Hi, the regional water boards are tendering again for a small underwater ROV, to look at intake screens, sluices and basin walls without sending a diver. I want us to bid. It's a little tethered machine: a thin lead runs up to a float with the aerial, and the pilot walks the bank with our existing handset (868 MHz control, 1.3 GHz video back). Count on 500 a year. To win on price we have to build it for about €700, without much money tied up in tooling.

They want a vehicle rated for 30 m and IP68, though the lead in the box only has to let it work 4 m down. Two hours of ordinary looking around per charge, and no opening it to charge. It should hold its place in a 0.5 m/s current with the float in tow, and see 40° up and down in dark water. Mostly fresh water, some sea intakes, so crews must be able to re-trim it. If the signal drops, it stops and comes up by itself. One person carries it: 5.5 kg at most without the float, in a case 450 x 270 x 250 mm inside, with the float and the coiled lead in an outer pocket. Assume 100 N when someone snatches it up by hand, 200 N when someone leans on it, and a 50 N tug on the lead. A depot fitter must reach the battery and fuses with hand tools.

We assemble, saw, drill, solder and pot in house. Around us are the usual subcontractors: foundries, printing bureaus, plastics moulders and formers, machinists, sheet metal and laser shops, welders, extruders, rubber moulders, platers, painters and a board assembler.

**Design reasoning**

**What the water and the crew ask**

Thirty metres is 0.3 MPa on every wet wall and seal. For the current I take the full front, 240 x 218 mm, with a drag coefficient of 1: 125 Pa x 0.052 m² = 6.5 N. Five metres of twin lead add about 2.7 N and the float a little, so the vehicle needs nearly 10 N ahead. In air the hard cases are the hand on top and the tug on the lead.

**A round hull, as small as the battery allows**

A flat-sided box would be easier to fill. But a clamped panel 100 mm across and 5 mm thick sees 0.3 x 100² / (2 x 5²) = 60 MPa, close to the strength of clear plastic. A 110 mm acrylic tube with the same wall sees 0.3 x 55 / 5 = 3.3 MPa, and 4.3 MPa where its ends are bored out to a wall of 3.8 mm. Even as an endless tube it buckles only at 3000 / (4 x 0.86) x (5 / 52.5)³ = 0.75 MPa, and its ends, 273 mm apart, raise that to an estimated 1.5 MPa.

The battery sets the size. Hung low under the electronics, its lower corners reach 43 mm from the axis, so an 80 mm bore is too small, while 100 mm leaves over 5 mm outside the straps. A 130 mm hull would displace 1.3 litres more. That has to be ballasted down, which brings the vehicle to about 6 kg, over the limit.

**Ends that open forwards**

The rear cap, 6 mm of aluminium over an 80 mm opening, carries every cable and stays screwed to the frame with the tray. At the bow an acetal flange and an acrylic dome sit in a lobed clamp ring on four M5 tie rods. Each spigot has two 3 mm O-rings squeezed to 2.4 mm. Under water the bulkheads give until the tube's 0.4 mm of end play is gone. Then the tube takes the end load, at most 0.3 x π/4 x 102.4² = 2.5 kN, at about 2.5 MPa on its end faces.

**Four thrusters beside the hull**

One central lift thruster would save a motor. But a thruster is 105 mm long. On top of the hull, whose crown is 144 mm up, it ends at 249 mm and fills the case's height with no handle or shell. Between hull and side plate there are 52 mm, so a 42 mm duct fits on each side, 9.5 mm from the hull and 0.5 mm from the plate. One design serves four places: two drive and two lift, each pair with one left-handed and one right-handed propeller. It cannot move sideways, only turn on the spot, so it holds against a current only bow or stern on. Whether that is enough at a screen is still to be asked of the water boards.

At 8,000 rpm each 33 mm propeller should give 7 N for 0.04 N m. The motor is rated for 0.05 N m and peaks at 0.08, so there is no gearbox. Shaft power is 0.04 x 838 = 33.5 W from 49 W in. The 15 W lost go into the aluminium housing, which water drawn through the tail washes. A ball bearing steadies the shaft near the propeller, the motor's own bearings take the thrust, and a two-lip seal rated for 5 bar keeps the pod dry.

**A flat-cut frame, and where a lift goes**

A moulded frame would need large tools for 500 vehicles. Instead two side plates, two bulkheads and a bottom plate are laser-cut from 3 mm acetal, which doesn't corrode, and lock together by tabs. The side plates are also feet and guards.

The stainless handle bolts through the shell to an aluminium bar, and the bar hangs on two cross rods. With 200 N on top each rod takes 100 N in the middle of 214 mm, or 5,350 N mm. A 5 mm rod alone would see 436 MPa and bend for good. An 8 mm tube over it carries the load at 134 MPa, half the yield of 6061-T6.

**The lead and the float**

Radios in the float would need a second dry box and power up the lead. I keep them in the hull and run two 1.8 mm coaxial cables to a twin aerial. Over about 5 m they lose an estimated 9 dB at 868 MHz and 11 dB at 1.3 GHz. At 30 m the loss would be some 50 to 60 dB, so a deep version needs another lead.

Two acetal jaws squeeze a rubber bush on the cables under the shell. An aluminium angle takes the pull to the handle bar, so neither the hull's gland nor the shell carries it.

The float is a bought yellow vinyl bath duck, 127 mm long: bright, and no tool to pay for. Resin cast in its belly holds the gland, seals the hole and acts as a keel.

**Upright and nearly weightless**

Foam under the shell and three stainless bars under the bottom plate keep it upright. Stacked trim plates do the fine work: 25 x 40 x 1.5 mm of steel weighs 10 g in water. Sea water lifts 4.75 litres by about 120 g more, so it takes twelve extra plates, and spare holes at the stern corners take more stacks. In fresh water about 50 g of lift remains to bring it up. Five vents let air out of the shell.

**Eyes, light and supply**

The camera sits on a plate in a bent aluminium cradle, driven by a micro servo. About 0.04 kg at 24 mm needs 0.01 N m, and the servo is rated for 0.08. Two 3 W lamps stand wide of the dome.

An 11.1 V, 5.2 Ah pack allows 2.6 A for two hours. Lamps, camera and radio take about 0.9 A and leave 1.7 A for the thrusters. The cables of the thrusters, lamps and status lights are potted in their glands with the cores bared and tinned, so a flooded pod or cut jacket doesn't leak into the hull. With only a rubber insert round the lead's coaxial cables, a cut in one could let water creep in along its braid; a leak probe gives warning. That doesn't keep the water off the lithium pack, which could short and catch fire. So behind the insert 17 mm of epoxy fill the 7 mm bore of the cap's gland, and in it each cable is bared for 3 mm to its core and its braid, both tinned through. At 3 bar the water pushes on this plug with 0.3 x π/4 x 7² = 11.5 N, only 0.03 MPa on its bond. At 1 nH per mm the bared core adds 3 nH, or 25 Ω at 1.3 GHz, which costs 10 x log(1 + (25 / 100)²) = 0.26 dB, little beside the lead's 11 dB. The two bared places lie 8 mm apart along the gland, each beside the other cable's whole braid. A damaged lead is renewed together with this gland. The lamp and lift-thruster cables run along the upper tie rods; with those of the drive thrusters they loop behind the frame.

**Tools only where numbers or shape call for them**

Pods, tails and ducts come at 2,000 a year, so moulds pay; propellers, lamp bodies and the dome are moulded for their shape. The shell is formed from one ABS sheet over a single-sided tool, so its walls lean in and its pockets have 8° of draft. The cap, flange, bearing housings and lamp heads, which carry the O-rings, are turned. Rods, stays and ballast are cut from stock. Motors, seals, glands, battery, radios and fasteners are bought.

**Putting together and opening**

Thrusters and lamps go on the side plates first. The tray is built on the rear cap, and the frame closes round it. Cables are plugged in on the open tray and potted in the cap. The tube and clamp ring go on last. A vacuum through the relief valve's port checks the seals.

To reach battery and fuses, take out the valve's plug first: the valve holds back up to 0.035 MPa, which could throw dome and tube at the fitter with 0.035 x π/4 x 102.4² = 288 N. Then take off four nuts and the clamp ring, and twist the tube forward off the cap. To change the pack, unplug it, the camera and the servo, cut the pack's two ties and take off the tray's bow disc with the camera, which two more nuts hold. The pack then slides out forwards.

**Check against the brief**

- 30 m and IP68: the hull holds by sum. The tube sees at most 4.3 MPa and the dome's 3 mm neck at most 0.3 x 55 / 3 = 5.5 MPa, against acrylic's 70 or so, and the tube buckles at 1.5 MPa. The cap, as a free plate, sees 1.24 x 0.3 x (51.2 / 6)² = 27 MPa, and three times that at a hole, against a yield of 276 MPa. The complete vehicle is to be pressure-tested, also with its lead cut.
- 4 m working depth: met, with about 5 m of lead.
- Two hours: to be tested. Fighting the full current empties the pack in under an hour.
- Charging closed: met, by a socket in the cap.
- 0.5 m/s: 14 N estimated against nearly 10 N; to be tested.
- View 40° up and down in dark water: missed. The camera tilts 45°, but the fixed lamps' 60° beams reach only 22° either side in water. Lamps that tilt along, or a second pair aimed up and down, must be drawn.
- Fresh and sea water: trim provided; to be tested.
- Stops and rises on lost signal: to be tested.
- Mass 5.5 kg: met by estimate, 4.7 kg, or 4.84 kg with the plates for sea water.
- Case: met, 391 x 240 x 218 mm over cable loops, nuts and handle. The lead stays attached, so it runs out to the pocket through a 10 mm notch in the case's rim.
- Handle 100 N and 200 N: met, 134 MPa in the tubes with the load in the middle. If all of it comes over one leg, the nearer tube takes 177 N and sees 237 MPa, still under the yield of 276 MPa.
- Lead 50 N: the metal holds, as the nearer handle tube takes 67 N and sees 90 MPa; the bush's grip is to be tested.
- Handset bands: both served; range to be tested.
- Hand tools at the depot: met for the battery. The fuses lie open, but the frame stays round them, so pulling them with pliers through the side windows is to be tested.
- €700: not costed. The flat-cut frame, formed shell, common thruster and bought float serve it. Tooling is seven moulds and one forming tool, also not costed. Both sums are needed before we bid.

Weak spots still open: the dome stands 53 mm ahead of the plates, and the cable loops some 20 mm behind them, so both need a guard on the frame. The thruster shaft is unhardened 316 and wears with its seal; it needs a hard-coated land. Some air, perhaps 23 cm³, stays under the shell, and the trim must allow for it. There is no attitude sensor, so only weight and foam keep it level; the buyer has yet to say if that will do.

I won't release it until the cap's gland has held 3 bar with the lead cut.

design.py (build123d, millimetres) builds the pieces and their assembly, and ends with product, the parts list, where each made piece names the folder of its shop programs. Its other words: bodies: what moves as one, the first standing still; joins: how the copies of a body hold; joints: a tree, each at 0 in the pose drawn; holds_by: the pair that keeps a setting, or hand, or load; cables: drawn only; order: each copy with the way it comes from, and how far; show: about six seconds of the product at work; beside: lies by the product; yearly: how many are made in a year; spec: the ratings, loads, sizes and flows of such a product; drives: what moves each axis; tools: tool points with their payload. Part 1 of 3:

FILE: design.py
"""TrenchRover 110: a tethered observation ROV with four thrusters, a tilting camera and an aerial float."""

import functools
import math

from build123d import *


SIDES = (-1, 1)  # port, starboard; the bow is at -x
CLEAR = {2: 2.4, 2.5: 2.9, 3: 3.4, 4: 4.5, 5: 5.5}  # clearance holes by screw size
ON_BASE = (Align.CENTER, Align.CENTER, Align.MIN)
FROM_TOP = (Align.CENTER, Align.CENTER, Align.MAX)

# Frame
SHEET = 3
TAB_PLAY = 0.2
HALF_INSIDE = 107
HALF_OUTSIDE = HALF_INSIDE + SHEET
BULKHEAD_X = 133.5
BOTTOM_Z = 21.5
LOWER_TAB = (BOTTOM_Z, 39)
UPPER_TAB = (141, 159)
BOTTOM_TAB_X = 119
PLATE_OUTLINE = [(-156, 172.5, 14), (30, 181.5, 1900), (157, 175, 20), (161, 95, 800), (153.5, 0, 20), (95, 0, 500),
                 (-10, 7, 400), (-80, 0, 300), (-160.5, 0, 18), (-134, 96, 70), (-156, 140, 25)]
PLATE_WINDOWS = [[(-112.5, 104.5, 5), (-125.5, 149, 8), (-35, 155, 12), (-27.5, 104.5, 10)],
                 [(-1, 104.5, 10), (4.5, 156, 12), (124, 153.5, 8), (126.5, 104.5, 10)],
                 [(-112, 78.5, 6), (-122.5, 28, 9), (-75, 28, 200), (-33.5, 35, 12), (-29, 78.5, 8)],
                 [(1, 78.5, 8), (6, 36, 12), (70, 30, 400), (121, 29, 12), (126.5, 78.5, 8)]]
ROD_D, ROD_THREAD, ROD_PROUD = 5, 12, 5
HANDLE_RODS_X, HANDLE_RODS_Z = (-60.5, 64.5), 169.5
UPPER_RODS = [(-121.5, 165.5), *[(x, HANDLE_RODS_Z) for x in HANDLE_RODS_X], (125.5, 165.5)]
CROSS_RODS = [*UPPER_RODS, (-104, 16.5), (104, 16.5)]
CROSS_ROD_L = 2 * (HALF_OUTSIDE + ROD_PROUD)
SPACER_D, SPACER_TAP, SPACER_Z = 6, 9, 166  # diameter and thread
UPPER_SPACERS = [(-87.5, SPACER_Z), (96, SPACER_Z)]
SPACERS = [*UPPER_SPACERS, (-3, 16)]
BOTTOM_WAIST, BOTTOM_BAY_X = 51, 96
DRAIN_D, DRAIN_PITCH = 6, (56, 28)
BRACKET_T, BRACKET_W, BRACKET_LEG, BRACKET_HOLE, BRACKET_Y = 1.5, 12, 17, 11.5, 99
KEEL_Z = 13
END_HOLES_X = 120.5
# Three bars lie under the bottom plate, well inside its waist: one across the bow, and two side by side as a keel
BALLAST_SIZE, BALLAST_PITCH, KEEL_X, KEEL_Y = (92, 25, 12), DRAIN_PITCH[0], -54, 13
# Trim weights of 10 g in water are stacked on a bolt in each bow corner and on one under the stern; the holes in the stern corners take two more stacks.
# As drawn the vehicle lies level in fresh water and rises with about 50 g; sea water takes twelve more. One weight that is moved from stern to bow pitches it by 2 degrees.
TRIM_SIZE, TRIM_Y, BOW_WEIGHTS, BOW_BOLT_L = (25, 40, 1.5), 72, 7, 25
STERN_WEIGHTS, STERN_BOLT_L = 5, 20

# Hull: the bow is a solid stack on the tie rods, between a locking nut and a dome nut (0.4 N m). The cap is screwed to the stern bulkhead, and stays there with the tray.
# To open the hull, take out the relief valve's plug first, as pressure left inside could throw dome and tube at the fitter.
# Then take off the bow nuts and the clamp ring, and twist the tube off the cap's seals: tube, flange and dome slide out forward
# as one. Fuses, boards and battery then lie open. All O-rings are nitrile; they and the wet threads are fitted with silicone grease.
HULL_Z = 89
HULL_D, HULL_BORE = 110, 100  # buckles at 1.5 MPa, five times the hull's 30 m rating
HULL_END = BULKHEAD_X + SHEET
TUBE_END = HULL_END - 0.2  # room to grow with warmth; under water the tube carries the load on its ends
SEAT_D, SEAT_L = 102.4, 20
SPIGOT_D, SPIGOT_L = 102.2, 18
HULL_CORD, HULL_GROOVE_W, HULL_SQUEEZED = 3, 4.15, 2.4
SPIGOT_GROOVES = (-4.5, -11.5)
HULL_RING, DOME_RING = 96, 98  # bores of the O-rings, which their grooves stretch by 1.6%
COLLAR_D = 121
FLANGE_T, FLANGE_BORE = 7, 90
PRY_W, PRY_DEPTH, PRY_R = 10, 2, 56.5  # two slots under the tube's end, to lever the flange out
PILOT_D, PILOT_L, DOME_BORE = 103.7, 8.5, 104.5
DOME_WALL, DOME_RIM_D, DOME_RIM_T, DOME_NECK = 3, 120, 4, 10.5
CAP_D, CAP_T, CAP_FLOOR, CAP_BORE, CAP_EDGE = 126, 5, -1, 80, 0.5
CAP_RELIEF_D, CAP_RELIEF_W, CAP_RELIEF_ARC = 93, 12, 134  # milled out of the spigot between the tray's two lugs
RING_T, RING_D, RING_BORE, LOBE_D = 15, 128, 111.5, 22
REBATE_D, REBATE_L, REBATE_CHAMFER = COLLAR_D + 0.2, FLANGE_T + DOME_RIM_T, 0.5  # centres the flange in the clamp ring, and shuts in the dome's rim
RING_SCREWS, RING_TAP = [(62.1, up * 18, 13) for up in (1, -1)], 5  # fixing points for an accessory, in the ring's starboard side
TIE_Y, TIE_Z = 60, 38
TIES = [(side * TIE_Y, up * TIE_Z) for side in SIDES for up in (1, -1)]
CAP_BOLT_R = 59.5  # a screw inboard of each tie rod, on the wet side of the seals
CAP_BOLTS = [(y * CAP_BOLT_R / math.hypot(y, z), z * CAP_BOLT_R / math.hypot(y, z)) for y, z in TIES]
BOW_NUT_X, STERN_NUT_X, CAP_X = -HULL_END - RING_T, HULL_END, HULL_END + CAP_T
TIE_ROD_L, TIE_THREAD = STERN_NUT_X - BOW_NUT_X + 2 * ROD_PROUD, 32
SLEEVE_D, SLEEVE_BORE, SLEEVE_L = 7, 5.4, 254  # a cover between the locking nuts
LEAD_HOLE = (38, 151, 7)  # y, z and diameter in the bulkhead
GLAND_THREAD, GLAND_PITCH, GLAND_H = 8, 1, 15
GLAND_SHORT, GLAND_LONG = 5, 8  # lengths of thread
ENTRY_R, ENTRY_STEP = 35, 29  # four glands down each side leave the middle free for the fingers
ENTRIES = {name: (side * ENTRY_R * math.cos(math.radians(ENTRY_STEP * (k - 1.5))), ENTRY_R * math.sin(math.radians(ENTRY_STEP * (k - 1.5))))
           for side, names in zip(SIDES, (["port drive", "port lift", "port lamp"], ["starboard drive", "starboard lift", "starboard lamp", "status"]))
           for k, name in enumerate(names)}
# The tether's three glands are M12, with a bore that passes a 3.5 mm MMCX plug beside the first cable; a slit insert then holds the two cables apart
# In the cap's gland epoxy fills the bore behind the insert. There each cable is bared for 3 mm to its core and its braid, both tinned through, so a cut lead doesn't
# leak into the hull. The two bared places lie 8 mm apart along the gland.
TWIN_AT, TWIN_H, TWIN_BORE, TWIN_INSERT_L, TWIN_PITCH = (-25, 27), 17, 7, 8, 3
# Every other cable is water-blocked in its glands: the jacket ends just inside the seal, and epoxy fills the bore round the spread cores, each of which is bared
# and tinned through for 3 mm there. So neither a flooded pod or lamp nor a cut jacket leaks into the hull. Places are along the gland, from its seat.
GLAND_BORE, JACKET_AT, POD_POT_AT, CORE_CIRCLE = 4.4, 4, -3, 1.1
MOTOR_CORES, LAMP_CORES, STATUS_CORES = (1.3, (210, 90, 330)), (1.2, (180, 0)), (0.9, (135, 225, 315, 45))  # diameter, and angles round the gland's axis
PANEL_THREAD, VALVE_THREAD = 12, 10
SWITCH_AT, CHARGE_AT, VALVE_AT = (0, 26), (0, -8), (0, -32)
GRIP_AT, GRIP_TOP, SWITCH_THROW = 15, 28, 90  # the switch's knob and the socket's cap stand above the glands

# Shell and handle
SHELL_Z, SHELL_TOP, SHELL_WALL, SHELL_EDGE = 159.5, 196, 2, 9
CROWN_X, CROWN_R, CAMBER_R = 20, 2200, 1200
SHELL_HALF = 106.5
SHELL_PLAN = [(-168, 0, 130), (-145, SHELL_HALF, 17), (-47, SHELL_HALF, 18), (-38, 62, 22), (11, 62, 22), (21, SHELL_HALF, 18), (155, SHELL_HALF, 20), (162, 0, 600)]
SHELL_DRAFT, NOSE_RAKE = 4.5, 6  # how far the walls lean in over the shell's height
HANDLE_X, HANDLE_D, HANDLE_SPAN, HANDLE_TOP, HANDLE_BEND, HANDLE_TAP = 2, 8, 96, 214, 12, 10
HANDLE_LEGS = [HANDLE_X + way * HANDLE_SPAN / 2 for way in (-1, 1)]
BAR_ENDS, BAR_W, BAR_H, BAR_HOLE = (-68, 91), 10, 12, 8.2
CARRIER_D, CARRIER_BORE, CARRIER_L = 8, 5.4, 2 * HALF_INSIDE - 0.5  # tubes that carry the handle out to the rods' ends
NOTCH_D, NOTCH_Z = 14, 163.5  # the skirt straddles the spacers, so the shell lifts off once its four rods are drawn
RECESS_Z = HANDLE_RODS_Z + BAR_H / 2 + SHELL_WALL
DISH_L, DISH_R, DISH_END_R, DISH_RISE = 126, 38, 17, 22  # a spindle that lies along the handle, its axis over the shell
SLOT_L, SLOT_W, POCKET_DRAFT, POCKET_EDGE, CREASE_R = 126, 17, 8, 3, 4
WELL_X, WELL_D, WELL_Z = 107, 22, 181.5
TETHER_THREAD, TETHER_PITCH = 12, 1.5
# The lead's pull goes from a rubber bush, squeezed between two jaws, through an angle to the handle bar, past the shell and the glands
ANCHOR_X, ANCHOR_LEGS, ANCHOR_W, ANCHOR_SCREWS = 118, (50, 25), 24, (75, 85)
ANCHOR_T, ANCHOR_TOP = WELL_Z - RECESS_Z, WELL_Z - SHELL_WALL
JAW_T, JAW_H, JAW_BORE, JAW_BOLTS = ANCHOR_X - ANCHOR_T - WELL_X, 12, 6.3, 14
JAW_Z = ANCHOR_TOP - ANCHOR_LEGS[1]
STATUS_LEDS = [(-115, 8), (-138, 5)]  # x and diameter
FOAM_SIZE, FOAM_X, FOAM_Y = (66, 72, 17), (-99, 111), 53  # with the ballast, four blocks hold it upright and level
FOAM_CORNER, FOAM_BED = 9, 0.72  # the epoxy bed is this thick in a block's middle, under the curved roof
# Vents reach up to the roof's underside, so the air leaves as the shell goes under: three under the crown in the port wall of the hand recess,
# one in the bow end of the handle's slot, and one in the stern wall for the room behind the well.
DISH_VENT_D, DISH_VENTS = 16, [(-22, 35), (0, 39.5), (22, 35)]  # along the handle, and degrees up the dish's wall
BOW_VENT_D, BOW_VENT_Z, BOW_VENT_TURN, BOW_VENT_DIP = 12, 186.5, 30, 15  # turned to port
STERN_VENT_D, STERN_VENT_Z = 16, 181.5

# Thrusters: Z runs with the jet from the gland's station, +X points to the side plate, the gland stands on -Y.
# At 8000 rpm a propeller gives 7 N for 0.04 N m and 4.4 A. The 15 W of loss pass from the motor's can into the housing, which the water that is drawn through
# the tail keeps about 15 K over its own temperature; in air the motor runs unloaded.
# With propeller, tail and motor screws off and the housing out of the pod, motor, coupling, shaft and bearing draw out of the housing as one.
POD_D, POD_NOSE, TAIL_AT, POD_SEAM = 35, -18, 24, 0.6  # the tail seats on the housing; the seam leaves room for its gate's vestige
POD_MOUTH = TAIL_AT - POD_SEAM
POD_FOOT = 21.5
THRUSTER_Y = HALF_INSIDE - POD_FOOT
DRIVE_X, DRIVE_Z = 60.5, 91
LIFT_X, LIFT_Z = -11.5, 67
PAIR_AT, PAIR_SPAN, LOCK_AT = -3, 6, 12
FOOT_D, INSERT_D, INSERT_L = 7, 3.5, 4
INSERT_HOLE = (INSERT_D, 5)  # the catalogue's hole for an M2.5 heat-set insert, whose knurl melts into its wall
BOSS_D, BOSS_TOP, BOSS_RECESS_D, BOSS_FLOOR = 19, 25, 15, 20.5
POD_BORE, SEAL_BORE, MOTOR_BORE, BORE_DRAFT = 31.6, 30.2, 29, 0.6  # the O-ring passes the locking screw's hole untouched, in the widest bore
PLUG_AT, RAMP_AT, RAMP_L = 3, 8.3, 1.8  # the housing's stop, and the lead-in of the seal's bore
MOTOR_D, MOTOR_FACE, MOTOR_L, MOTOR_SHAFT, MOTOR_SHAFT_L = 24, 9, 30, 3, 8  # inrunner of size 2430, whose can stands still
MOTOR_SEAT, TAG_Y, TAG_H = MOTOR_D + 0.03, 5, 2  # the can's pilot, cut in one chucking with the bearing's seat, and its solder tags
MOTOR_BOLTS = [(way * 9.5 * math.cos(math.pi / 4), way * 9.5 * math.sin(math.pi / 4)) for way in (1, -1)]
PLUG_D, BARREL_D, PLUG_END, NECK_D, NECK_END = 30, 31.3, 25, 13, 41
PLUG_GROOVE_D, PLUG_GROOVE_W, PLUG_GROOVE_AT = 27.1, 2.65, 6.2
COUPLING_ROOM, COUPLING_ROOM_END, SHAFT_WAY = 12, 23, 7
BEARING_D, BEARING_W, BEARING_AT, LIP_SEAL_D, LIP_SEAL_W = 9, 4, 30, 10, 4  # bearing 684 and lip seal 5 x 10 x 4
LIP_SEAL_AT = NECK_END - LIP_SEAL_W
BEARING_FLOOR = BEARING_AT + BEARING_W + 1  # the outer ring floats, as the motor's bearings take the thrust
SCREW_SEAL = (5.8, 0.8)  # seat of a sealing washer
LOCK_TAP, MOTOR_SCREW_HOLE = 6, 3.2
COUPLING_D, COUPLING_AT, COUPLING_END, COUPLING_NOSE, SET_SCREWS = 11, 10, 22.5, 7, (13.5, 19.5)  # its nose holds the inner ring on the shaft's shoulder
SHAFT_D, SHAFT_FLAT, SHAFT_AT, SHAFT_FLAT_END = 4, 1.5, 17.5, 23.5
LAND_D, LAND_END_D = 5, 4.3  # the seal's land; its lead-in starts inside the lips, so they touch no thread, flat or edge
PROP_D, PROP_PITCH, PROP_AT, HUB_D, HUB_L = 33, 38, 44, 10, 13
BLADES, BLADE_W, BLADE_L, BLADE_SECTOR = 3, 12.4, 13.4, 92
PROP_THREAD, PROP_FLAT, SHAFT_END = 3, 1.1, 62.5
PROP_WASHER = (7, 3.2, 0.5)  # ISO 7089 M3: the nut (0.3 N m) draws the hub against it, on the land's shoulder
SHOULDER_AT = PROP_AT - PROP_WASHER[2]
TAIL_BOLT_R, TAIL_BOSS_D, TAIL_WELL_D, TAIL_SEAT, TAIL_TAP = 11.5, 7.4, 5, 28, 6
TAIL_BOLTS = [(-way * TAIL_BOLT_R * math.cos(math.pi / 4), way * TAIL_BOLT_R * math.sin(math.pi / 4)) for way in (1, -1)]
INLET_W, INLET_H, OUTLET_D, TAIL_TIP_D = 7, 3.5, 14.6, 18  # cooling water enters by two notches, washes the housing and leaves round its neck
DUCT_AT, DUCT_END, DUCT_D, DUCT_WIDEST = 42, 70, 42, 44
DUCT_MOUTH, DUCT_THROAT, DUCT_THROAT_AT, DUCT_EXIT, DUCT_TAIL = 38.4, 35.2, 48, 33.4, 36.4
FINS, FIN_T, FIN_TIP, FIN_TAB = 4, 2.2, 20.6, 4
FIN_EDGE = [(POD_D / 2, TAIL_AT), (18.6, 33), (FIN_TIP, DUCT_AT)]

# Lamps: Z runs with the beam from the joint of head and body, +X points to the side plate.
# The foremost of a lamp's three screws runs on through its insert into a blind pocket of the head, and so locks it in the body, on the wet side of the O-ring.
LAMP_X, LAMP_Z, LAMP_D = -88, 90.5, 35
LAMP_BODY_L, LAMP_END_WALL, LAMP_GLAND_HOLE = 32, 3, 8.2
LAMP_RIBS, LAMP_RIB_PITCH = 3, 3.5
LAMP_PAD_AT, LAMP_PAD_D, LAMP_BOLT_R = -17, 18, 5.2
LAMP_BORE, LAMP_BARREL_D, LAMP_RAMP_AT, LAMP_RAMP_L = 30.3, 30.1, -14.6, 1.5  # the O-ring passes the locking holes unsqueezed, in the wider bore
LAMP_SEAL_BORE, LAMP_PLUG_D, LAMP_PLUG_L = 29.2, 29, 22
LAMP_RING, LAMP_GROOVE_D, LAMP_GROOVE_AT = 26, 26.1, -18.6
LAMP_LOCKS = [(way * LAMP_BOLT_R / 2, LAMP_PAD_AT + LAMP_BOLT_R * math.sin(math.pi / 3)) for way in (-1, 1)]  # one for each side of the vehicle
LAMP_LOCK_HOLE, LAMP_POCKET_FLOOR = 2.7, 11.9
DRIVER_ROOM, DRIVER_SIZE = 22, (16, 6)
LED_WALL, LED_ROOM = (22, 26), 24
STAR_T, STAR_NOTCH_AT, REFLECTOR_H = 1.6, 10.4, 16  # the reflector is stuck on the star and ends 0.9 under the glass, which bears on its seat alone
LED_HOLE, LED_HOLE_Y, LED_PAD_Y = 2, 9.8, 7.3  # the wires pass beside driver and star, to the pads on the star's front
BEZEL_AT, BEZEL_END, BEZEL_LIP, BEZEL_MOUTH = 35, 49, 1.5, 27
BEZEL_THREAD, BEZEL_PITCH, BEZEL_THREAD_L = 32, 1, 9
GLASS_D, GLASS_T = 30, 3
GLASS_AT = BEZEL_END - BEZEL_LIP - GLASS_T
GLASS_SEAT_D, GLASS_SEAT_H = 26, 1.15

# Tray
DISC_D, DISC_T, DISC_WINDOW_D, DISC_BAR = 98, 4, 80, (-5, 12)
BOW_DISC_X, STERN_DISC_X = -111, HULL_END - SPIGOT_L - DISC_T
DECK_Z, DECK_HALF, DECK_TAB, DECK_TAB_Y = 88, 40, 16, 26
DECK_TOP, DECK_PLAY = DECK_Z + SHEET, 0.7  # end play between the discs, which seat on the stays
TRAY_ROD_D, TRAY_ROD_Y, TRAY_ROD_L, TRAY_ROD_IN = 4, 44.5, 244, 8
STAY_D, STAY_BORE, STAY_L = 8, 4.4, STERN_DISC_X - BOW_DISC_X - DISC_T  # tubes on the rods take the nuts' clamp, and carry the tray when the hull is open
BATTERY_X, BATTERY_SIZE = -70, (68, 55, 37)
STRAPS_X, STRAP_W, STRAP_T = (-88, -52), 4.6, 1.2
BATTERY_SLOT = (-41, 11, 20)  # x, length and width; passes an XT60 plug, 8.1 x 15.5
ESC_SLOT = (68, 12, 8)  # one before each speed controller passes its XT30 plug, 10.2 x 5.2; the webs between them carry the deck
ESC_X, ESC_SIZE, ESC_Y = 92, (26, 14, 9), (-27, -10, 10, 27)
RADIO_X, RADIO_SIZE, RADIO_Y = -70, (28, 22, 10), 14
LEAK_Z = HULL_Z - 44
BOARD_X, BOARD_SIZE, STANDOFF_L = 14, (96, 70, 1.6), 8
BOARD_Z, BOARD_CORNER, BOARD_HOLE_D = DECK_TOP + STANDOFF_L, 3, 3.2
BATTERY_LEAD_Z = BOARD_Z + BOARD_SIZE[2] + 26.5  # the pack's leads are soldered across the cups of its upright XT60 plug, and so lie clear of the tube
BOARD_HOLES = [(a * 43.5, b * 30.5) for a in (-1, 1) for b in SIDES]
MAIN_FUSE_AT, MAIN_FUSE_PEG = (-20, 12.5), 2.4  # the holder stands on a peg
OUTLET_Y, STATUS_PITCH = (-21, -7, 7, 21), 7.2
SOCKETS = {"battery": (-25, 0), "receiver": (-30, -30), "servo": (-18, -30), "camera": (-6, -30), "video": (6, -30), "port lamp": (30, -30),
           "leak": (-31, 30), "status": (-17, 30), "charge": (-3, 30), "switch": (9, 30), "starboard lamp": (30, 30),
           **{f"power {k}": (40, y) for k, y in enumerate(OUTLET_Y)}, **{f"signal {k}": (12.5, y) for k, y in enumerate(OUTLET_Y)}}

# Camera head: from the tilt axis, in the vehicle's directions
TILT_X, TILT_RANGE = -142, 45
THIN = 2
PLATE_BACK, PLATE_W, PLATE_H, PLATE_CORNER = -24, 54, 44, 2  # the flat plate through which the lens looks
FORK_Y, FORK_H, FORK_NOSE = (-24, 9), 25, 10.5
FORK_BOLTS = [(-16, 7.5), (1, 7.5)]
CRADLE_HALF, CRADLE_WEB = 26.5, 12  # a U behind the plate, whose web passes under the camera
CHEEK = [(-17, CRADLE_WEB - PLATE_H / 2, 1), (-17, 10, 3), (8, 10, 8), (8, -8, 8), (-6, -PLATE_H / 2, 8)]
PLATE_BOLTS = [(side * 15, (CRADLE_WEB - PLATE_H) / 2) for side in SIDES]
SERVO_SIZE, SERVO_NOSE, SERVO_LUGS = (22.8, 22.5, 12.2), 5.9, 28  # micro servo of the MG90 size
SERVO_MID = SERVO_SIZE[0] / 2 - SERVO_NOSE
SERVO_WINDOW = (SERVO_SIZE[0] + 0.4, SERVO_SIZE[2] + 0.4)
HORN_L, HORN_BOLTS = 18, 12
PIVOT_D, PIVOT_HOLE = 3.95, 4
CAMERA_UP, CAMERA_D, CAMERA_L, LENS_D, LENS_L = 7.5, 32, 9, 24, 9.5
CAMERA_FLANGE, CAMERA_FLANGE_T, CAMERA_BOLTS = 26, 3, 21

# Float: its beak points along +X
DUCK_AT, DUCK_TURN = (233, -321, 18.7), (-33, -8, -160)
DUCK_WALL, DUCK_NECK_BLEND = 2.2, 4
# Rows along X: x, the y of the middle, half the width, and the heights of the underside, the widest line and the top
DUCK_BODY = [(57, 0, 1, 18, 19, 20), (56, 0, 9, 12, 19, 26), (52, 0, 20, 5, 19, 35), (44, 0, 32, 0.5, 18, 43), (30, 0, 41, -1.5, 18, 50), (12, 0, 45, -2, 17, 53), (-8, 0, 45, -2, 17, 52),
             (-25, 0, 42, -1.5, 17, 49), (-39, 0, 36, 0, 18, 47), (-50, 0, 27, 6, 24, 46), (-57, 0, 19, 18, 33, 46), (-62, 0, 10, 31, 40, 46), (-65, 0, 2, 41, 43, 44)]
DUCK_WING = [(26, 20, 16, 8, 19, 34), (10, 23, 21, 5, 20, 40), (-6, 26, 20, 6, 21, 42), (-20, 30, 15, 10, 24, 41), (-30, 34, 10, 16, 27, 39), (-37, 36, 6, 22, 30, 37), (-41, 37, 1, 30, 32, 33)]
UPPER_BILL = [(37, 0, 20, 62, 64.5, 78), (43, 0, 17, 62, 64.5, 76), (49, 0, 12, 62, 64.5, 72.5), (54, 0, 7.5, 62.5, 64.5, 69.5), (59, 0, 3.5, 63.5, 64.5, 66.5), (62, 0, 0.5, 64, 64.5, 65)]
LOWER_BILL = [(36, 0, 20, 54, 63.5, 66), (42, 0, 17.5, 55, 63, 65.5), (48, 0, 12.5, 56.5, 63, 65), (53, 0, 8, 58.5, 63, 64.5), (58, 0, 3.5, 61.5, 63.5, 64.5), (61, 0, 0.5, 63.5, 64, 64.5)]
PLUMP, RIDGED, OVAL = (2.8, 2.1), (2, 1.4), (2, 2)  # how square a section is, under and over its widest line
DUCK_HEAD, DUCK_HEAD_R = (15.5, 0, 66.5), 32
EYE_R, EYE_PROUD, EYE_ROUND, EYE_UP = 7, 1.3, 49, 23
TETHER_GLAND_H, FLOAT_GLAND_H, GLAND_STUB, FLOAT_HOLE = 18.5, 17, 8, 12.2
AERIAL_SIZE, AERIAL_FOOT = (1, 9, 76), (11, 6)  # stands on the gland, up into the head; the lead's pull goes from its potted foot into the gland
# Resin is run into the duck as it lies on its back. With gland and aerial pushed in and the duck set upright, it sets round the gland's thread as a nut as wide
# as the belly, which seals the hole and is the float's keel.
RESIN_TOP = 10

# Tether: two RG178 cables side by side, whose 5 m set the depth of a dive, coiled clockwise; each turn's radii at every 30 degrees
COAX_D = 1.8
COIL_AT, COIL_START = (219, -299), 75
COIL = [(140, 133, 126, 124, 131, 156, 191, 176, 145, 138, 133, 149), (138, 125, 114, 109, 112, 136, 171, 170, 140, 127, 129, 143),
        (137, 118, 107, 103, 106, 113, 130, 122, 131, 124, 125, 137), (136, 112, 99, 97, 102, 107, 113, 109, 112, 111, 115, 130),
        (135, 108, 92, 90, 97, 102, 105, 103, 98, 90, 98, 116), (134, 103, 87, 85, 93, 96, 100, 99, 86, 84, 97, 120)]


def rounded(corners):
    """A face within straight sides; a corner is (u, v), or (u, v, radius) if it is rounded."""
    with BuildSketch() as sketch:
        Polygon(*[corner[:2] for corner in corners], align=None)
        for u, v, radius in (corner for corner in corners if len(corner) > 2):
            fillet(sketch.vertices().sort_by_distance((u, v, 0))[0], radius)
    return sketch.sketch


def between(u0, u1, v0, v1):
    return rounded([(u0, v0), (u1, v0), (u1, v1), (u0, v1)])


def turned(profile):
    """The solid of a half section (radius, z) about Z."""
    with BuildPart() as part:
        with BuildSketch(Plane.XZ):
            add(rounded(profile))
        revolve(axis=Axis.Z)
    return part.part


def ring(outside, inside, z0, z1):
    return turned([(inside / 2, z0), (outside / 2, z0), (outside / 2, z1), (inside / 2, z1)])


def lean(height, degrees):
    return height * math.tan(math.radians(degrees))


def seat(origin, way, across=None):
    """The place of a piece whose Z points that way."""
    return Plane(origin, x_dir=across, z_dir=way).location


THRUSTERS = [seat((DRIVE_X, side * THRUSTER_Y, DRIVE_Z), (1, 0, 0), (0, side, 0)) for side in SIDES] + \
            [seat((LIFT_X, side * THRUSTER_Y, LIFT_Z), (0, 0, 1), (0, side, 0)) for side in SIDES]
THRUSTER_NAMES = ["port drive", "starboard drive", "port lift", "starboard lift"]
LAMP_NAMES = ["port lamp", "starboard lamp"]
LAMPS = [seat((LAMP_X, side * THRUSTER_Y, LAMP_Z), (-1, 0, 0), (0, side, 0)) for side in SIDES]
POD_PAIR = [(way * PAIR_SPAN / 2, PAIR_AT) for way in (-1, 1)]
LAMP_BOLTS = [(LAMP_X - LAMP_PAD_AT + LAMP_BOLT_R * math.sin(math.radians(a)), LAMP_Z + LAMP_BOLT_R * math.cos(math.radians(a))) for a in (0, 120, 240)]
PAIR_BOLTS = [(DRIVE_X + along, DRIVE_Z + across) for across, along in POD_PAIR] + [(LIFT_X + across, LIFT_Z + along) for across, along in POD_PAIR]
LOCK_BOLTS = [(DRIVE_X + LOCK_AT, DRIVE_Z), (LIFT_X, LIFT_Z + LOCK_AT)]


# ---------------------------------------------------------------- frame

def make_side_plate():
    with BuildPart() as part:
        with BuildSketch():
            add(rounded(PLATE_OUTLINE))
            for window in PLATE_WINDOWS:
                add(rounded(window), mode=Mode.SUBTRACT)
            for end in (-1, 1):
                inner, outer = end * (BULKHEAD_X - TAB_PLAY), end * (HULL_END + TAB_PLAY)
                for low, high in (LOWER_TAB, UPPER_TAB):
                    add(between(inner, outer, low - TAB_PLAY, high + TAB_PLAY), mode=Mode.SUBTRACT)
                add(between(end * (BOTTOM_TAB_X - TAB_PLAY), outer, BOTTOM_Z - TAB_PLAY, BOTTOM_Z + SHEET + TAB_PLAY), mode=Mode.SUBTRACT)
            for screw, places in ((ROD_D, CROSS_RODS), (3, SPACERS), (2.5, LAMP_BOLTS + PAIR_BOLTS + LOCK_BOLTS)):
                with Locations(*places):
                    Circle(CLEAR[screw] / 2, mode=Mode.SUBTRACT)
        extrude(amount=SHEET)
    return part.part


def lobed_ring():
    """The hull's ring with a lobe round each tie rod."""
    with BuildSketch() as sketch:
        Circle(RING_D / 2)
        with Locations(*TIES):
            Circle(LOBE_D / 2)
        fillet([v for v in sketch.vertices() if abs(math.hypot(v.X, v.Y) - RING_D / 2) < 0.01 and abs(v.Y) > 1], 16)
    return sketch.sketch


def make_bulkhead():
    sill, stub = 35, 91
    half = [(HALF_INSIDE - 14, KEEL_Z, 10), (HALF_INSIDE, LOWER_TAB[0] - 3), (HALF_INSIDE, LOWER_TAB[0]), (HALF_OUTSIDE, LOWER_TAB[0]), (HALF_OUTSIDE, LOWER_TAB[1]), (HALF_INSIDE, LOWER_TAB[1]), (HALF_INSIDE, LOWER_TAB[1] + 3), (stub, LOWER_TAB[1] + 3, 2),
            (stub - 2, sill, 4), (20, sill), (20, UPPER_TAB[0]), (HALF_INSIDE - 10, UPPER_TAB[0], 3), (HALF_INSIDE - 7, UPPER_TAB[0] - 4, 2),
            (HALF_INSIDE, UPPER_TAB[0] - 4), (HALF_INSIDE, UPPER_TAB[0]), (HALF_OUTSIDE, UPPER_TAB[0]), (HALF_OUTSIDE, UPPER_TAB[1])]
    with BuildPart() as part:
        with BuildSketch():
            add(rounded(half + [(-y, *rest) for y, *rest in reversed(half)]))
            with Locations((0, HULL_Z)):
                add(lobed_ring())
                add(between(-TIE_Y, TIE_Y, TIE_Z, UPPER_TAB[1] - HULL_Z))
                Circle(HULL_D / 2 + 0.5, mode=Mode.SUBTRACT)
                with Locations(*CAP_BOLTS):
                    Circle(CLEAR[3] / 2, mode=Mode.SUBTRACT)
                with Locations(*TIES):
                    Circle(CLEAR[ROD_D] / 2, mode=Mode.SUBTRACT)
            for side in SIDES:
                with Locations((side * LEAD_HOLE[0], LEAD_HOLE[1])):
                    Circle(LEAD_HOLE[2] / 2, mode=Mode.SUBTRACT)
                with Locations((side * BRACKET_Y, BOTTOM_Z + SHEET + BRACKET_HOLE)):
                    Circle(CLEAR[3] / 2, mode=Mode.SUBTRACT)
        extrude(amount=SHEET)
    return part.part


def make_bottom_plate():
    quarter = [(BOTTOM_BAY_X, BOTTOM_WAIST, 22), (BOTTOM_BAY_X, HALF_INSIDE), (BOTTOM_TAB_X, HALF_INSIDE), (BOTTOM_TAB_X, HALF_OUTSIDE), (BULKHEAD_X, HALF_OUTSIDE)]
    half = quarter + [(x, -y, *rest) for x, y, *rest in reversed(quarter)]
    with BuildPart() as part:
        with BuildSketch():
            add(rounded(half + [(-x, *rest) for x, *rest in reversed(half)]))
            with GridLocations(*DRAIN_PITCH, 4, 3):
                Circle(DRAIN_D / 2, mode=Mode.SUBTRACT)
            with GridLocations(2 * (BULKHEAD_X - BRACKET_HOLE), 2 * BRACKET_Y, 2, 2):
                Circle(CLEAR[3] / 2, mode=Mode.SUBTRACT)
            with GridLocations(2 * END_HOLES_X, DRAIN_PITCH[1], 2, 3):
                Circle(DRAIN_D / 2, mode=Mode.SUBTRACT)
            with GridLocations(2 * END_HOLES_X, 2 * TRIM_Y, 2, 2):
                Circle(CLEAR[5] / 2, mode=Mode.SUBTRACT)
            with Locations((KEEL_X, 0)), GridLocations(BALLAST_PITCH, 2 * KEEL_Y, 2, 2):
                Circle(CLEAR[5] / 2, mode=Mode.SUBTRACT)
        extrude(amount=SHEET)
    return part.part


def make_corner_bracket():
    with BuildPart() as part:
        with BuildSketch(Plane.XZ):
            add(rounded([(0, 0, 2 * BRACKET_T), (BRACKET_LEG, 0), (BRACKET_LEG, BRACKET_T), (BRACKET_T, BRACKET_T, BRACKET_T), (BRACKET_T, BRACKET_LEG), (0, BRACKET_LEG)]))
        extrude(amount=BRACKET_W / 2, both=True)
        with Locations(seat((BRACKET_HOLE, 0, BRACKET_T), (0, 0, 1)), seat((BRACKET_T, 0, BRACKET_HOLE), (1, 0, 0))):
            Hole(CLEAR[3] / 2, BRACKET_T)
    return part.part


def rod(length):
    with BuildPart() as part:
        Cylinder(ROD_D / 2, length)
        chamfer(part.edges().filter_by(GeomType.CIRCLE), 0.5)
    return part.part


def make_cross_rod():
    return rod(CROSS_ROD_L)


def make_cross_spacer():
    with BuildPart() as part:
        Cylinder(SPACER_D / 2, 2 * HALF_INSIDE)
        chamfer(part.edges().filter_by(GeomType.CIRCLE), 0.4)
        with Locations(*[seat((0, 0, end * HALF_INSIDE), (0, 0, end)) for end in (-1, 1)]):
            add(tapped_hole(3, 0.5, SPACER_TAP), mode=Mode.SUBTRACT)
    return part.part


def tapped_hole(d, pitch, depth):
    """The room of a blind thread that runs down from z = 0, with the tap drill's end."""
    core, floor = (d - pitch) / 2, -depth - 3 * pitch
    return turned([(0, 0), (d / 2, 0), (d / 2, -depth), (core, -depth), (core, floor), (0, floor - lean(core, 31))])


def make_ballast():
    with BuildPart() as part:
        Box(*BALLAST_SIZE, align=FROM_TOP)
        with GridLocations(BALLAST_PITCH, 0, 2, 1):
            Hole(5 / 2)
    return part.part


def make_trim_weight():
    with BuildPart() as part:
        with BuildSketch():
            RectangleRounded(*TRIM_SIZE[:2], 2)
            Circle(CLEAR[5] / 2, mode=Mode.SUBTRACT)
        extrude(amount=TRIM_SIZE[2])
    return part.part


# ---------------------------------------------------------------- hull

TUBE_MOUTH = [(SEAT_D / 2 + lean(2, 20), 0), (SEAT_D / 2, -2), (SEAT_D / 2, -SEAT_L), (HULL_BORE / 2, -SEAT_L - lean((SEAT_D - HULL_BORE) / 2, 70))]
SPIGOT = [(SPIGOT_D / 2 - lean(2, 20), -SPIGOT_L), (SPIGOT_D / 2, 2 - SPIGOT_L), (SPIGOT_D / 2, 0)]
COLLAR = [(COLLAR_D / 2 - 0.5, 0), (COLLAR_D / 2, 0.5)]
CAP_RIM = [(CAP_D / 2 - CAP_EDGE, 0), (CAP_D / 2, CAP_EDGE), (CAP_D / 2, CAP_T - CAP_EDGE), (CAP_D / 2 - CAP_EDGE, CAP_T)]
SPIGOT_GROOVE_D = SEAT_D - 2 * HULL_SQUEEZED
PILOT_END = FLANGE_T + PILOT_L
PILOT_GROOVE_AT = FLANGE_T + 3.5
PILOT_GROOVE_D = DOME_BORE - 0.1 - 2 * HULL_SQUEEZED
PILOT = [(COLLAR_D / 2, FLANGE_T - 0.5), (COLLAR_D / 2 - 0.5, FLANGE_T), (PILOT_D / 2, FLANGE_T), (PILOT_D / 2, PILOT_END - 1), (PILOT_D / 2 - lean(1, 30), PILOT_END)]


def groove(root, width, at):
    return ring(root + 12, root, at - width / 2, at + width / 2)


def make_hull_tube():
    half = [(HULL_D / 2, TUBE_END), *[(r, TUBE_END + z) for r, z in TUBE_MOUTH]]
    with BuildPart() as part:
        add(turned(half + [(r, -z) for r, z in reversed(half)]))
    return part.part


def make_front_flange():
    with BuildPart() as part:
        add(turned([*SPIGOT, *COLLAR, *PILOT, (FLANGE_BORE / 2, PILOT_END), (FLANGE_BORE / 2, -SPIGOT_L)]))
        for at in SPIGOT_GROOVES:
            add(groove(SPIGOT_GROOVE_D, HULL_GROOVE_W, at), mode=Mode.SUBTRACT)
        add(groove(PILOT_GROOVE_D, HULL_GROOVE_W, PILOT_GROOVE_AT), mode=Mode.SUBTRACT)
        with BuildSketch():
            with PolarLocations(PRY_R + PRY_W / 2, 2, start_angle=90):
                SlotCenterToCenter(PRY_W, PRY_W)
        extrude(amount=PRY_DEPTH, mode=Mode.SUBTRACT)
    return part.part


def make_rear_cap():
    with BuildPart() as part:
        add(turned([*SPIGOT, *CAP_RIM, (0, CAP_T), (0, CAP_FLOOR), (CAP_BORE / 2, CAP_FLOOR), (CAP_BORE / 2, -SPIGOT_L)]))
        for at in SPIGOT_GROOVES:
            add(groove(SPIGOT_GROOVE_D, HULL_GROOVE_W, at), mode=Mode.SUBTRACT)
        with BuildSketch(Plane.XY.offset(CAP_FLOOR)):
            for middle in (90, 270):
                SlotArc(Edge.make_circle((CAP_RELIEF_D - CAP_RELIEF_W) / 2, start_angle=middle - CAP_RELIEF_ARC / 2, end_angle=middle + CAP_RELIEF_ARC / 2), CAP_RELIEF_W)
        extrude(amount=-SPIGOT_L, mode=Mode.SUBTRACT)
        with Locations((0, 0, CAP_T)):
            with Locations(*ENTRIES.values()):
                Hole(GLAND_THREAD / 2, CAP_T - CAP_FLOOR)
            with Locations(SWITCH_AT, CHARGE_AT, TWIN_AT):
                Hole(PANEL_THREAD / 2, CAP_T - CAP_FLOOR)
            with Locations(VALVE_AT):
                Hole(VALVE_THREAD / 2, CAP_T - CAP_FLOOR)
            with Locations(*CAP_BOLTS):
                Hole(3 / 2, CAP_T)
        with Locations(*[seat((side * TRAY_ROD_Y, 0, -SPIGOT_L), (0, 0, -1)) for side in SIDES]):
            add(tapped_hole(TRAY_ROD_D, 0.7, TRAY_ROD_IN + 1), mode=Mode.SUBTRACT)
    return part.part


def make_dome():
    outer, inner = HULL_D / 2, HULL_D / 2 - DOME_WALL
    with BuildPart() as part:
        with BuildSketch(Plane.XZ):
            with BuildLine():
                Polyline((inner, DOME_NECK), (DOME_BORE / 2, 1), (DOME_BORE / 2 + lean(1, 30), 0), (DOME_RIM_D / 2, 0), (DOME_RIM_D / 2 - 0.1, DOME_RIM_T),
                         (outer + 0.25, DOME_RIM_T), (outer, DOME_NECK))
                CenterArc((0, DOME_NECK), outer, 0, 90)
                CenterArc((0, DOME_NECK), inner, 0, 90)
                Line((0, DOME_NECK + inner), (0, DOME_NECK + outer))
            make_face()
        revolve(axis=Axis.Z)
    return part.part


def make_clamp_ring():
    with BuildPart() as part:
        with BuildSketch():
            add(lobed_ring())
            Circle(RING_BORE / 2, mode=Mode.SUBTRACT)
        extrude(amount=RING_T)
        with Locations(seat((0, 0, 0), (0, 0, -1))):
            CounterSinkHole(REBATE_D / 2, REBATE_D / 2 + REBATE_CHAMFER, REBATE_L, 90)
        with Locations(*TIES):
            Hole(CLEAR[ROD_D] / 2)
        with Locations(*[seat(at, (1, 0, 0)) for at in RING_SCREWS]):
            add(tapped_hole(2, 0.4, RING_TAP), mode=Mode.SUBTRACT)
    return part.part


def make_tie_rod():
    return rod(TIE_ROD_L)


def make_rod_sleeve():
    with BuildPart() as part:
        Cylinder(SLEEVE_D / 2, SLEEVE_L)
        Hole(SLEEVE_BORE / 2)
    return part.part


# ---------------------------------------------------------------- shell and handle

def crown_z(x):
    return SHELL_TOP - CROWN_R + math.sqrt(CROWN_R ** 2 - (x - CROWN_X) ** 2)


def crown(wall):
    """What lies over the shell's top, which is curved along and across."""
    with BuildPart() as part:
        with BuildSketch(Plane.XZ):
            with BuildLine():
                arc = CenterArc((CROWN_R - CAMBER_R, 0), CAMBER_R - wall, -8, 16)
                Polyline(arc @ 1, arc @ 1 + (40, 0), arc @ 0 + (40, 0), arc @ 0)
            make_face()
        revolve(axis=Axis.Z, revolution_arc=20)
    return part.part


def hand_recess(wall):
    """A slot for the handle's legs, and a dish for the fingers."""
    with BuildPart() as part:
        with BuildSketch(Plane((HANDLE_X, 0, SHELL_TOP + DISH_RISE))):
            with BuildLine():
                arc = Spline((-DISH_L / 2 - wall, -DISH_END_R - wall), (0, -DISH_R - wall), (DISH_L / 2 + wall, -DISH_END_R - wall))
                Polyline(arc @ 1, (DISH_L / 2 + wall, 0), (-DISH_L / 2 - wall, 0), arc @ 0)
            make_face()
        revolve(axis=Axis((0, 0, SHELL_TOP + DISH_RISE), (1, 0, 0)), revolution_arc=180)
        with BuildSketch(Plane.XY.offset(RECESS_Z - wall)):
            with Locations((HANDLE_X, 0)):
                SlotOverall(SLOT_L + 2 * wall, SLOT_W + 2 * wall)
        extrude(amount=30, taper=-POCKET_DRAFT)
        creases = [e for e in part.edges() if abs((e @ 0.5).X - HANDLE_X) < 10 and RECESS_Z + 1 < (e @ 0.5).Z < SHELL_TOP - 5]
        fillet(creases, CREASE_R - wall)
    return part.part


@functools.cache
def shell_body(wall):
    """The shell as a solid: its outside, or with a wall the room in it."""
    corners = SHELL_PLAN + [(x, -y, r) for x, y, r in reversed(SHELL_PLAN) if y]
    with BuildPart() as part:
        for z, inset, rake in ((SHELL_Z, wall, 0), (SHELL_TOP + 1, wall + SHELL_DRAFT, NOSE_RAKE)):
            with BuildSketch(Plane.XY.offset(z)):
                add(rounded([(x + rake * (x < -100), y, r) for x, y, r in corners]))
                if inset:
                    offset(amount=-inset)
        loft(ruled=True)
        with Locations(seat((CROWN_X, 0, SHELL_TOP - CROWN_R), (0, 1, 0), (1, 0, 0)) * Rot(0, 0, -100)):
            add(crown(wall), mode=Mode.SUBTRACT)
        fillet(part.faces().sort_by(Axis.Z)[-1].edges(), SHELL_EDGE - wall)
        add(hand_recess(wall), mode=Mode.SUBTRACT)
        with Locations((WELL_X, 0, WELL_Z - wall)):
            Cone(WELL_D / 2 + wall, WELL_D / 2 + wall + lean(30, POCKET_DRAFT), 30, align=ON_BASE, mode=Mode.SUBTRACT)
        roof = max(part.faces().filter_by(lambda face: face.center().Z > RECESS_Z), key=lambda face: face.area)
        fillet([edge for rim in roof.inner_wires() for edge in rim.edges()], POCKET_EDGE - wall)
    return part.part


SHELL_SIDE_HOLES = [(x, z, (CARRIER_D if x in HANDLE_RODS_X else ROD_D) + 0.5) for x, z in UPPER_RODS] + [(x, NOTCH_Z, NOTCH_D) for x, z in UPPER_SPACERS]
# Each vent's place on the outside, with Z into the wall, and its diameter
VENTS = [*[(Pos(HANDLE_X + x, 0, SHELL_TOP + DISH_RISE) * Rot(180 - slant, 0, 0) * Pos(0, 0, DISH_R - (DISH_R - DISH_END_R) * (2 * x / DISH_L) ** 2), DISH_VENT_D)
           for x, slant in DISH_VENTS],
         (Pos(HANDLE_X - (SLOT_L - SLOT_W) / 2, 0, BOW_VENT_Z) * Rot(0, 0, BOW_VENT_TURN) * Pos(-SLOT_W / 2, 0, 0) * Rot(0, -90 - BOW_VENT_DIP, 0), BOW_VENT_D),
         (seat((SHELL_PLAN[-1][0] - SHELL_DRAFT, 0, STERN_VENT_Z), (-1, 0, 0)), STERN_VENT_D)]
VENT_DEPTH = 6
SHELL_TOP_HOLES = [*[(x, RECESS_Z, CLEAR[4]) for x in HANDLE_LEGS], (WELL_X, WELL_Z, TETHER_THREAD + 0.3), *[(x, crown_z(x), d + 0.1) for x, d in STATUS_LEDS]]


def make_shell():
    with BuildPart() as part:
        add(shell_body(0))
        add(shell_body(SHELL_WALL), mode=Mode.SUBTRACT)
        for x, z, d in SHELL_SIDE_HOLES:
            with Locations(*[seat((x, side * HALF_INSIDE, z), (0, side, 0)) for side in SIDES]):
                Hole(d / 2, 12)
        for x, z, d in SHELL_TOP_HOLES:
            with Locations((x, 0, z)):
                Cylinder(d / 2, 4 * SHELL_WALL, mode=Mode.SUBTRACT)
        for place, d in VENTS:
            with Locations(place):
                Cylinder(d / 2, 2 * VENT_DEPTH, mode=Mode.SUBTRACT)
    return part.part


HANDLE_RISE = HANDLE_TOP - RECESS_Z

def make_handle():
    reach = HANDLE_SPAN / 2
    with BuildPart() as part:
        with BuildLine(Plane.XZ):
            FilletPolyline((-reach, 0), (-reach, HANDLE_RISE), (reach, HANDLE_RISE), (reach, 0), radius=HANDLE_BEND)
        with BuildSketch():
            with Locations((-reach, 0)):
                Circle(HANDLE_D / 2)
        sweep()
        with Locations(*[seat((way * reach, 0, 0), (0, 0, -1)) for way in (-1, 1)]):
            add(tapped_hole(4, 0.7, HANDLE_TAP), mode=Mode.SUBTRACT)
    return part.part


def make_handle_bar():
    with BuildPart() as part:
        with BuildSketch():
            add(between(*BAR_ENDS, -BAR_W / 2, BAR_W / 2))
        extrude(amount=BAR_H / 2, both=True)
        with Locations(*[(x, 0, 0) for x in (*HANDLE_LEGS, *ANCHOR_SCREWS)]):
            Hole(CLEAR[4] / 2)
        with Locations(*[seat((x, 0, 0), (0, 1, 0)) for x in HANDLE_RODS_X]):
            Hole(BAR_HOLE / 2)
    return part.part


ANCHOR_TAPS = [*[(ANCHOR_X - x, 4) for x in ANCHOR_SCREWS], (ANCHOR_X - WELL_X, TETHER_THREAD)]  # from the angle's corner, and the thread
JAW_HOLES = [(ANCHOR_LEGS[1] - JAW_H / 2, side * JAW_BOLTS / 2) for side in SIDES]


def make_tether_anchor():
    """An angle along Z: the leg along X lies on the handle bar, the leg along Y hangs down."""
    with BuildPart() as part:
        with BuildSketch():
            add(between(0, ANCHOR_LEGS[0], 0, ANCHOR_T))
            add(between(0, ANCHOR_T, 0, ANCHOR_LEGS[1]))
        extrude(amount=ANCHOR_W / 2, both=True)
        for x, d in ANCHOR_TAPS:
            with Locations(seat((x, 0, 0), (0, -1, 0))):
                Hole(d / 2, ANCHOR_T)
        with Locations(*[seat((0, y, z), (-1, 0, 0)) for y, z in JAW_HOLES]):
            Hole(CLEAR[3] / 2, ANCHOR_T)
    return part.part


def jaw_outline():
    with BuildSketch() as sketch:
        add(between(0, JAW_T, -ANCHOR_W / 2, ANCHOR_W / 2))
        Circle(JAW_BORE / 2, mode=Mode.SUBTRACT)
    return sketch.sketch


def jaw(hole):
    with BuildPart() as part:
        with BuildSketch():
            add(jaw_outline())
        extrude(amount=JAW_H)
        with Locations(*[seat((JAW_T, side * JAW_BOLTS / 2, JAW_H / 2), (1, 0, 0)) for side in SIDES]):
            Hole(hole / 2)
    return part.part


def make_fixed_jaw():
    return jaw(CLEAR[3])


def make_tapped_jaw():
    return jaw(3)


def make_handle_tube():
    with BuildPart() as part:
        Cylinder(CARRIER_D / 2, CARRIER_L)
        Hole(CARRIER_BORE / 2)
    return part.part


def make_buoyancy_block():
    with BuildPart() as part:
        with BuildSketch():
            RectangleRounded(*FOAM_SIZE[:2], FOAM_CORNER)
        extrude(amount=FOAM_SIZE[2])
    return part.part


# ---------------------------------------------------------------- thrusters

def pod_room():
    """The bore of a pod: the housing's seat, the seal's bore, its shoulder, and the room for the motor and its leads in the nose."""
    nose, ramp_end = MOTOR_BORE / 2 - lean(PLUG_AT - POD_NOSE, BORE_DRAFT), RAMP_AT + RAMP_L
    mouth = POD_BORE / 2 + lean(POD_MOUTH - 0.6 - ramp_end, BORE_DRAFT)
    with BuildPart() as part:
        with BuildSketch(Plane.XZ):
            with BuildLine():
                Polyline((0, POD_NOSE - nose), (0, POD_MOUTH), (mouth + 0.3, POD_MOUTH), (mouth, POD_MOUTH - 0.6), (POD_BORE / 2, ramp_end),
                         (SEAL_BORE / 2 + lean(RAMP_AT - PLUG_AT, BORE_DRAFT), RAMP_AT), (SEAL_BORE / 2, PLUG_AT), (MOTOR_BORE / 2, PLUG_AT), (nose, POD_NOSE))
                CenterArc((0, POD_NOSE), nose, 270, 90)
            make_face()
        revolve(axis=Axis.Z)
    return part.part


def gland_recess(hole):
    """The sunk seat of a pod's gland, and its thread."""
    with BuildPart() as part:
        with Locations(seat((0, 0, 0), (0, -1, 0))):
            add(turned([(0, 10), (hole / 2, 10), (hole / 2, BOSS_FLOOR), (BOSS_RECESS_D / 2, BOSS_FLOOR), (BOSS_RECESS_D / 2 + 0.1, BOSS_TOP), (0, BOSS_TOP)]))
    return part.part


FOOT = Plane((POD_FOOT, 0, 0), x_dir=(0, 1, 0), z_dir=(1, 0, 0))  # where a pod or a lamp meets the side plate


def cored_hole(d, depth):
    """The room of a core pin that runs down from z = 0."""
    with BuildPart() as part:
        Cone(d / 2 - lean(depth, BORE_DRAFT), d / 2, depth, align=FROM_TOP)
    return part.part


def make_pod(gland_hole=GLAND_THREAD):
    with BuildPart() as part:
        add(turned([(0, POD_NOSE), (POD_D / 2, POD_NOSE), (POD_D / 2, POD_MOUTH), (0, POD_MOUTH)]))
        with Locations((0, 0, POD_NOSE)):
            Sphere(POD_D / 2, arc_size2=0, align=FROM_TOP)
        with Locations(seat((0, 0, 0), (0, -1, 0))):
            Cylinder(BOSS_D / 2, BOSS_TOP, align=ON_BASE)
        with BuildSketch(FOOT):
            with Locations((0, PAIR_AT)):
                SlotCenterToCenter(PAIR_SPAN, FOOT_D)
            with Locations((0, LOCK_AT)):
                Circle(FOOT_D / 2)
        extrude(amount=-7, taper=-2)
        add(pod_room(), mode=Mode.SUBTRACT)
        add(gland_recess(gland_hole), mode=Mode.SUBTRACT)
        with Locations(FOOT):
            with Locations(*POD_PAIR):
                add(cored_hole(*INSERT_HOLE), mode=Mode.SUBTRACT)
            with Locations((0, LOCK_AT)):
                add(cored_hole(CLEAR[2.5], 10), mode=Mode.SUBTRACT)
    return part.part


def tail_room():
    """The inside of the cone, round the two bosses that stand on the housing."""
    with BuildPart() as part:
        add(turned([(0, TAIL_AT), (BARREL_D / 2 + 0.15, TAIL_AT), (BARREL_D / 2 + 0.1, PLUG_END + 0.5), (13.6, 30), (11, 34.5), (OUTLET_D / 2 + 0.05, NECK_END - 2.8),
                    (OUTLET_D / 2, NECK_END), (0, NECK_END)]))
        with BuildSketch(Plane.XY.offset(PLUG_END)):
            with PolarLocations(TAIL_BOLT_R + TAIL_BOSS_D / 2, 2, start_angle=135):
                SlotCenterToCenter(TAIL_BOSS_D, TAIL_BOSS_D)
        extrude(amount=NECK_END - PLUG_END, taper=-BORE_DRAFT, mode=Mode.SUBTRACT)
    return part.part


def tail_wells():
    """The room of the tail's two screws."""
    with BuildPart() as part:
        with Locations(*[(x, y, 0) for x, y in TAIL_BOLTS]):
            add(turned([(0, PLUG_END), (CLEAR[2.5] / 2, PLUG_END), (CLEAR[2.5] / 2 + 0.05, TAIL_SEAT), (TAIL_WELL_D / 2, TAIL_SEAT),
                        (TAIL_WELL_D / 2 + lean(DUCT_AT - TAIL_SEAT, BORE_DRAFT), DUCT_AT), (0, DUCT_AT)]))
    return part.part


def tail_inlets():
    with BuildPart() as part:
        with BuildSketch(Plane.XY.offset(TAIL_AT)):
            with PolarLocations(BARREL_D / 2, 2, start_angle=45):
                Rectangle(INLET_W, INLET_W)
        extrude(amount=INLET_H, taper=3)
    return part.part


def make_tail():
    tab = DUCT_MOUTH / 2 - (DUCT_MOUTH - DUCT_THROAT) / 2 * FIN_TAB / (DUCT_THROAT_AT - DUCT_AT)
    with BuildPart() as fins:
        with BuildSketch(Plane.XZ):
            with BuildLine():
                ThreePointArc(*FIN_EDGE)
                Polyline(FIN_EDGE[-1], (DUCT_MOUTH / 2, DUCT_AT), (tab, DUCT_AT + FIN_TAB), (tab - 1.2, DUCT_AT + FIN_TAB), (tab - 1.5, DUCT_AT),
                         (OUTLET_D / 2 + 0.5, NECK_END - 0.5), (OUTLET_D / 2 + 0.5, TAIL_AT), FIN_EDGE[0])
            make_face()
        revolve(axis=Axis.Z)
        with BuildSketch(Plane.XY.offset(TAIL_AT)):
            with PolarLocations(DUCT_D / 3, FINS):
                Rectangle(DUCT_D / 2, FIN_T)
        extrude(amount=30, taper=0.7, mode=Mode.INTERSECT)
    with BuildPart() as part:
        with BuildSketch(Plane.XZ):
            with BuildLine():
                ThreePointArc((POD_D / 2, TAIL_AT), (14.6, 33.5), (TAIL_TIP_D / 2, NECK_END))
                Polyline((TAIL_TIP_D / 2, NECK_END), (0, NECK_END), (0, TAIL_AT), (POD_D / 2, TAIL_AT))
            make_face()
        revolve(axis=Axis.Z)
        add(fins.part)
        add(tail_room(), mode=Mode.SUBTRACT)
        add(tail_wells(), mode=Mode.SUBTRACT)
        add(tail_inlets(), mode=Mode.SUBTRACT)
    return part.part


DUCT_BORE = [(DUCT_MOUTH / 2, DUCT_AT), (DUCT_THROAT / 2, DUCT_THROAT_AT), (DUCT_EXIT / 2, DUCT_END)]


def make_duct():
    with BuildPart() as part:
        with BuildSketch(Plane.XZ):
            with BuildLine():
                Polyline((DUCT_TAIL / 2, DUCT_END), *reversed(DUCT_BORE), FIN_EDGE[-1], (DUCT_D / 2, DUCT_WIDEST))
                TangentArc((DUCT_D / 2, DUCT_WIDEST), (DUCT_TAIL / 2, DUCT_END), tangent=(-lean(1, 1), 1))
            make_face()
        revolve(axis=Axis.Z)
    return part.part


HOUSING_OUTSIDE = [(PLUG_D / 2 - 0.2, PLUG_AT), (PLUG_D / 2, PLUG_AT + 0.5), (PLUG_D / 2, RAMP_AT + 0.5), (BARREL_D / 2, RAMP_AT + RAMP_L + 0.5), (BARREL_D / 2, PLUG_END - 0.3),
                   (BARREL_D / 2 - 0.3, PLUG_END), (NECK_D / 2, PLUG_END), (NECK_D / 2, NECK_END - 0.3), (NECK_D / 2 - 0.3, NECK_END)]
SEAL_SEAT = [(LIP_SEAL_D / 2 + 0.3, NECK_END), (LIP_SEAL_D / 2, NECK_END - 0.6), (LIP_SEAL_D / 2, LIP_SEAL_AT), (SHAFT_WAY / 2, LIP_SEAL_AT)]
BEARING_SEAT = [(SHAFT_WAY / 2, BEARING_FLOOR), (BEARING_D / 2, BEARING_FLOOR), (BEARING_D / 2, COUPLING_ROOM_END + lean((COUPLING_ROOM - BEARING_D) / 2, 31)),
                (COUPLING_ROOM / 2, COUPLING_ROOM_END)]
MOTOR_PILOT = [(MOTOR_SEAT / 2 + 0.4, PLUG_AT), (MOTOR_SEAT / 2, PLUG_AT + 0.4), (MOTOR_SEAT / 2, MOTOR_FACE), (COUPLING_ROOM / 2, MOTOR_FACE)]


def make_bearing_housing():
    with BuildPart() as part:
        add(turned([*HOUSING_OUTSIDE, *SEAL_SEAT, *BEARING_SEAT, *reversed(MOTOR_PILOT)]))
        add(groove(PLUG_GROOVE_D, PLUG_GROOVE_W, PLUG_GROOVE_AT), mode=Mode.SUBTRACT)
        with Locations(*[(x, y, PLUG_END) for x, y in MOTOR_BOLTS]):
            CounterBoreHole(MOTOR_SCREW_HOLE / 2, SCREW_SEAL[0] / 2, SCREW_SEAL[1], PLUG_END - MOTOR_FACE)
        with Locations(*[(x, y, PLUG_END) for x, y in TAIL_BOLTS]):
            add(tapped_hole(2.5, 0.45, TAIL_TAP), mode=Mode.SUBTRACT)
        with Locations(seat((BARREL_D / 2, 0, LOCK_AT), (1, 0, 0))):
            add(tapped_hole(2.5, 0.45, LOCK_TAP), mode=Mode.SUBTRACT)
    return part.part


COUPLING_OUTSIDE = [(COUPLING_D / 2 - 0.3, COUPLING_AT), (COUPLING_D / 2, COUPLING_AT + 0.3), (COUPLING_D / 2, COUPLING_END - 0.3), (COUPLING_D / 2 - 0.3, COUPLING_END),
                    (COUPLING_NOSE / 2, COUPLING_END), (COUPLING_NOSE / 2, BEARING_AT - 0.8), (COUPLING_NOSE / 2 - 0.8, BEARING_AT)]
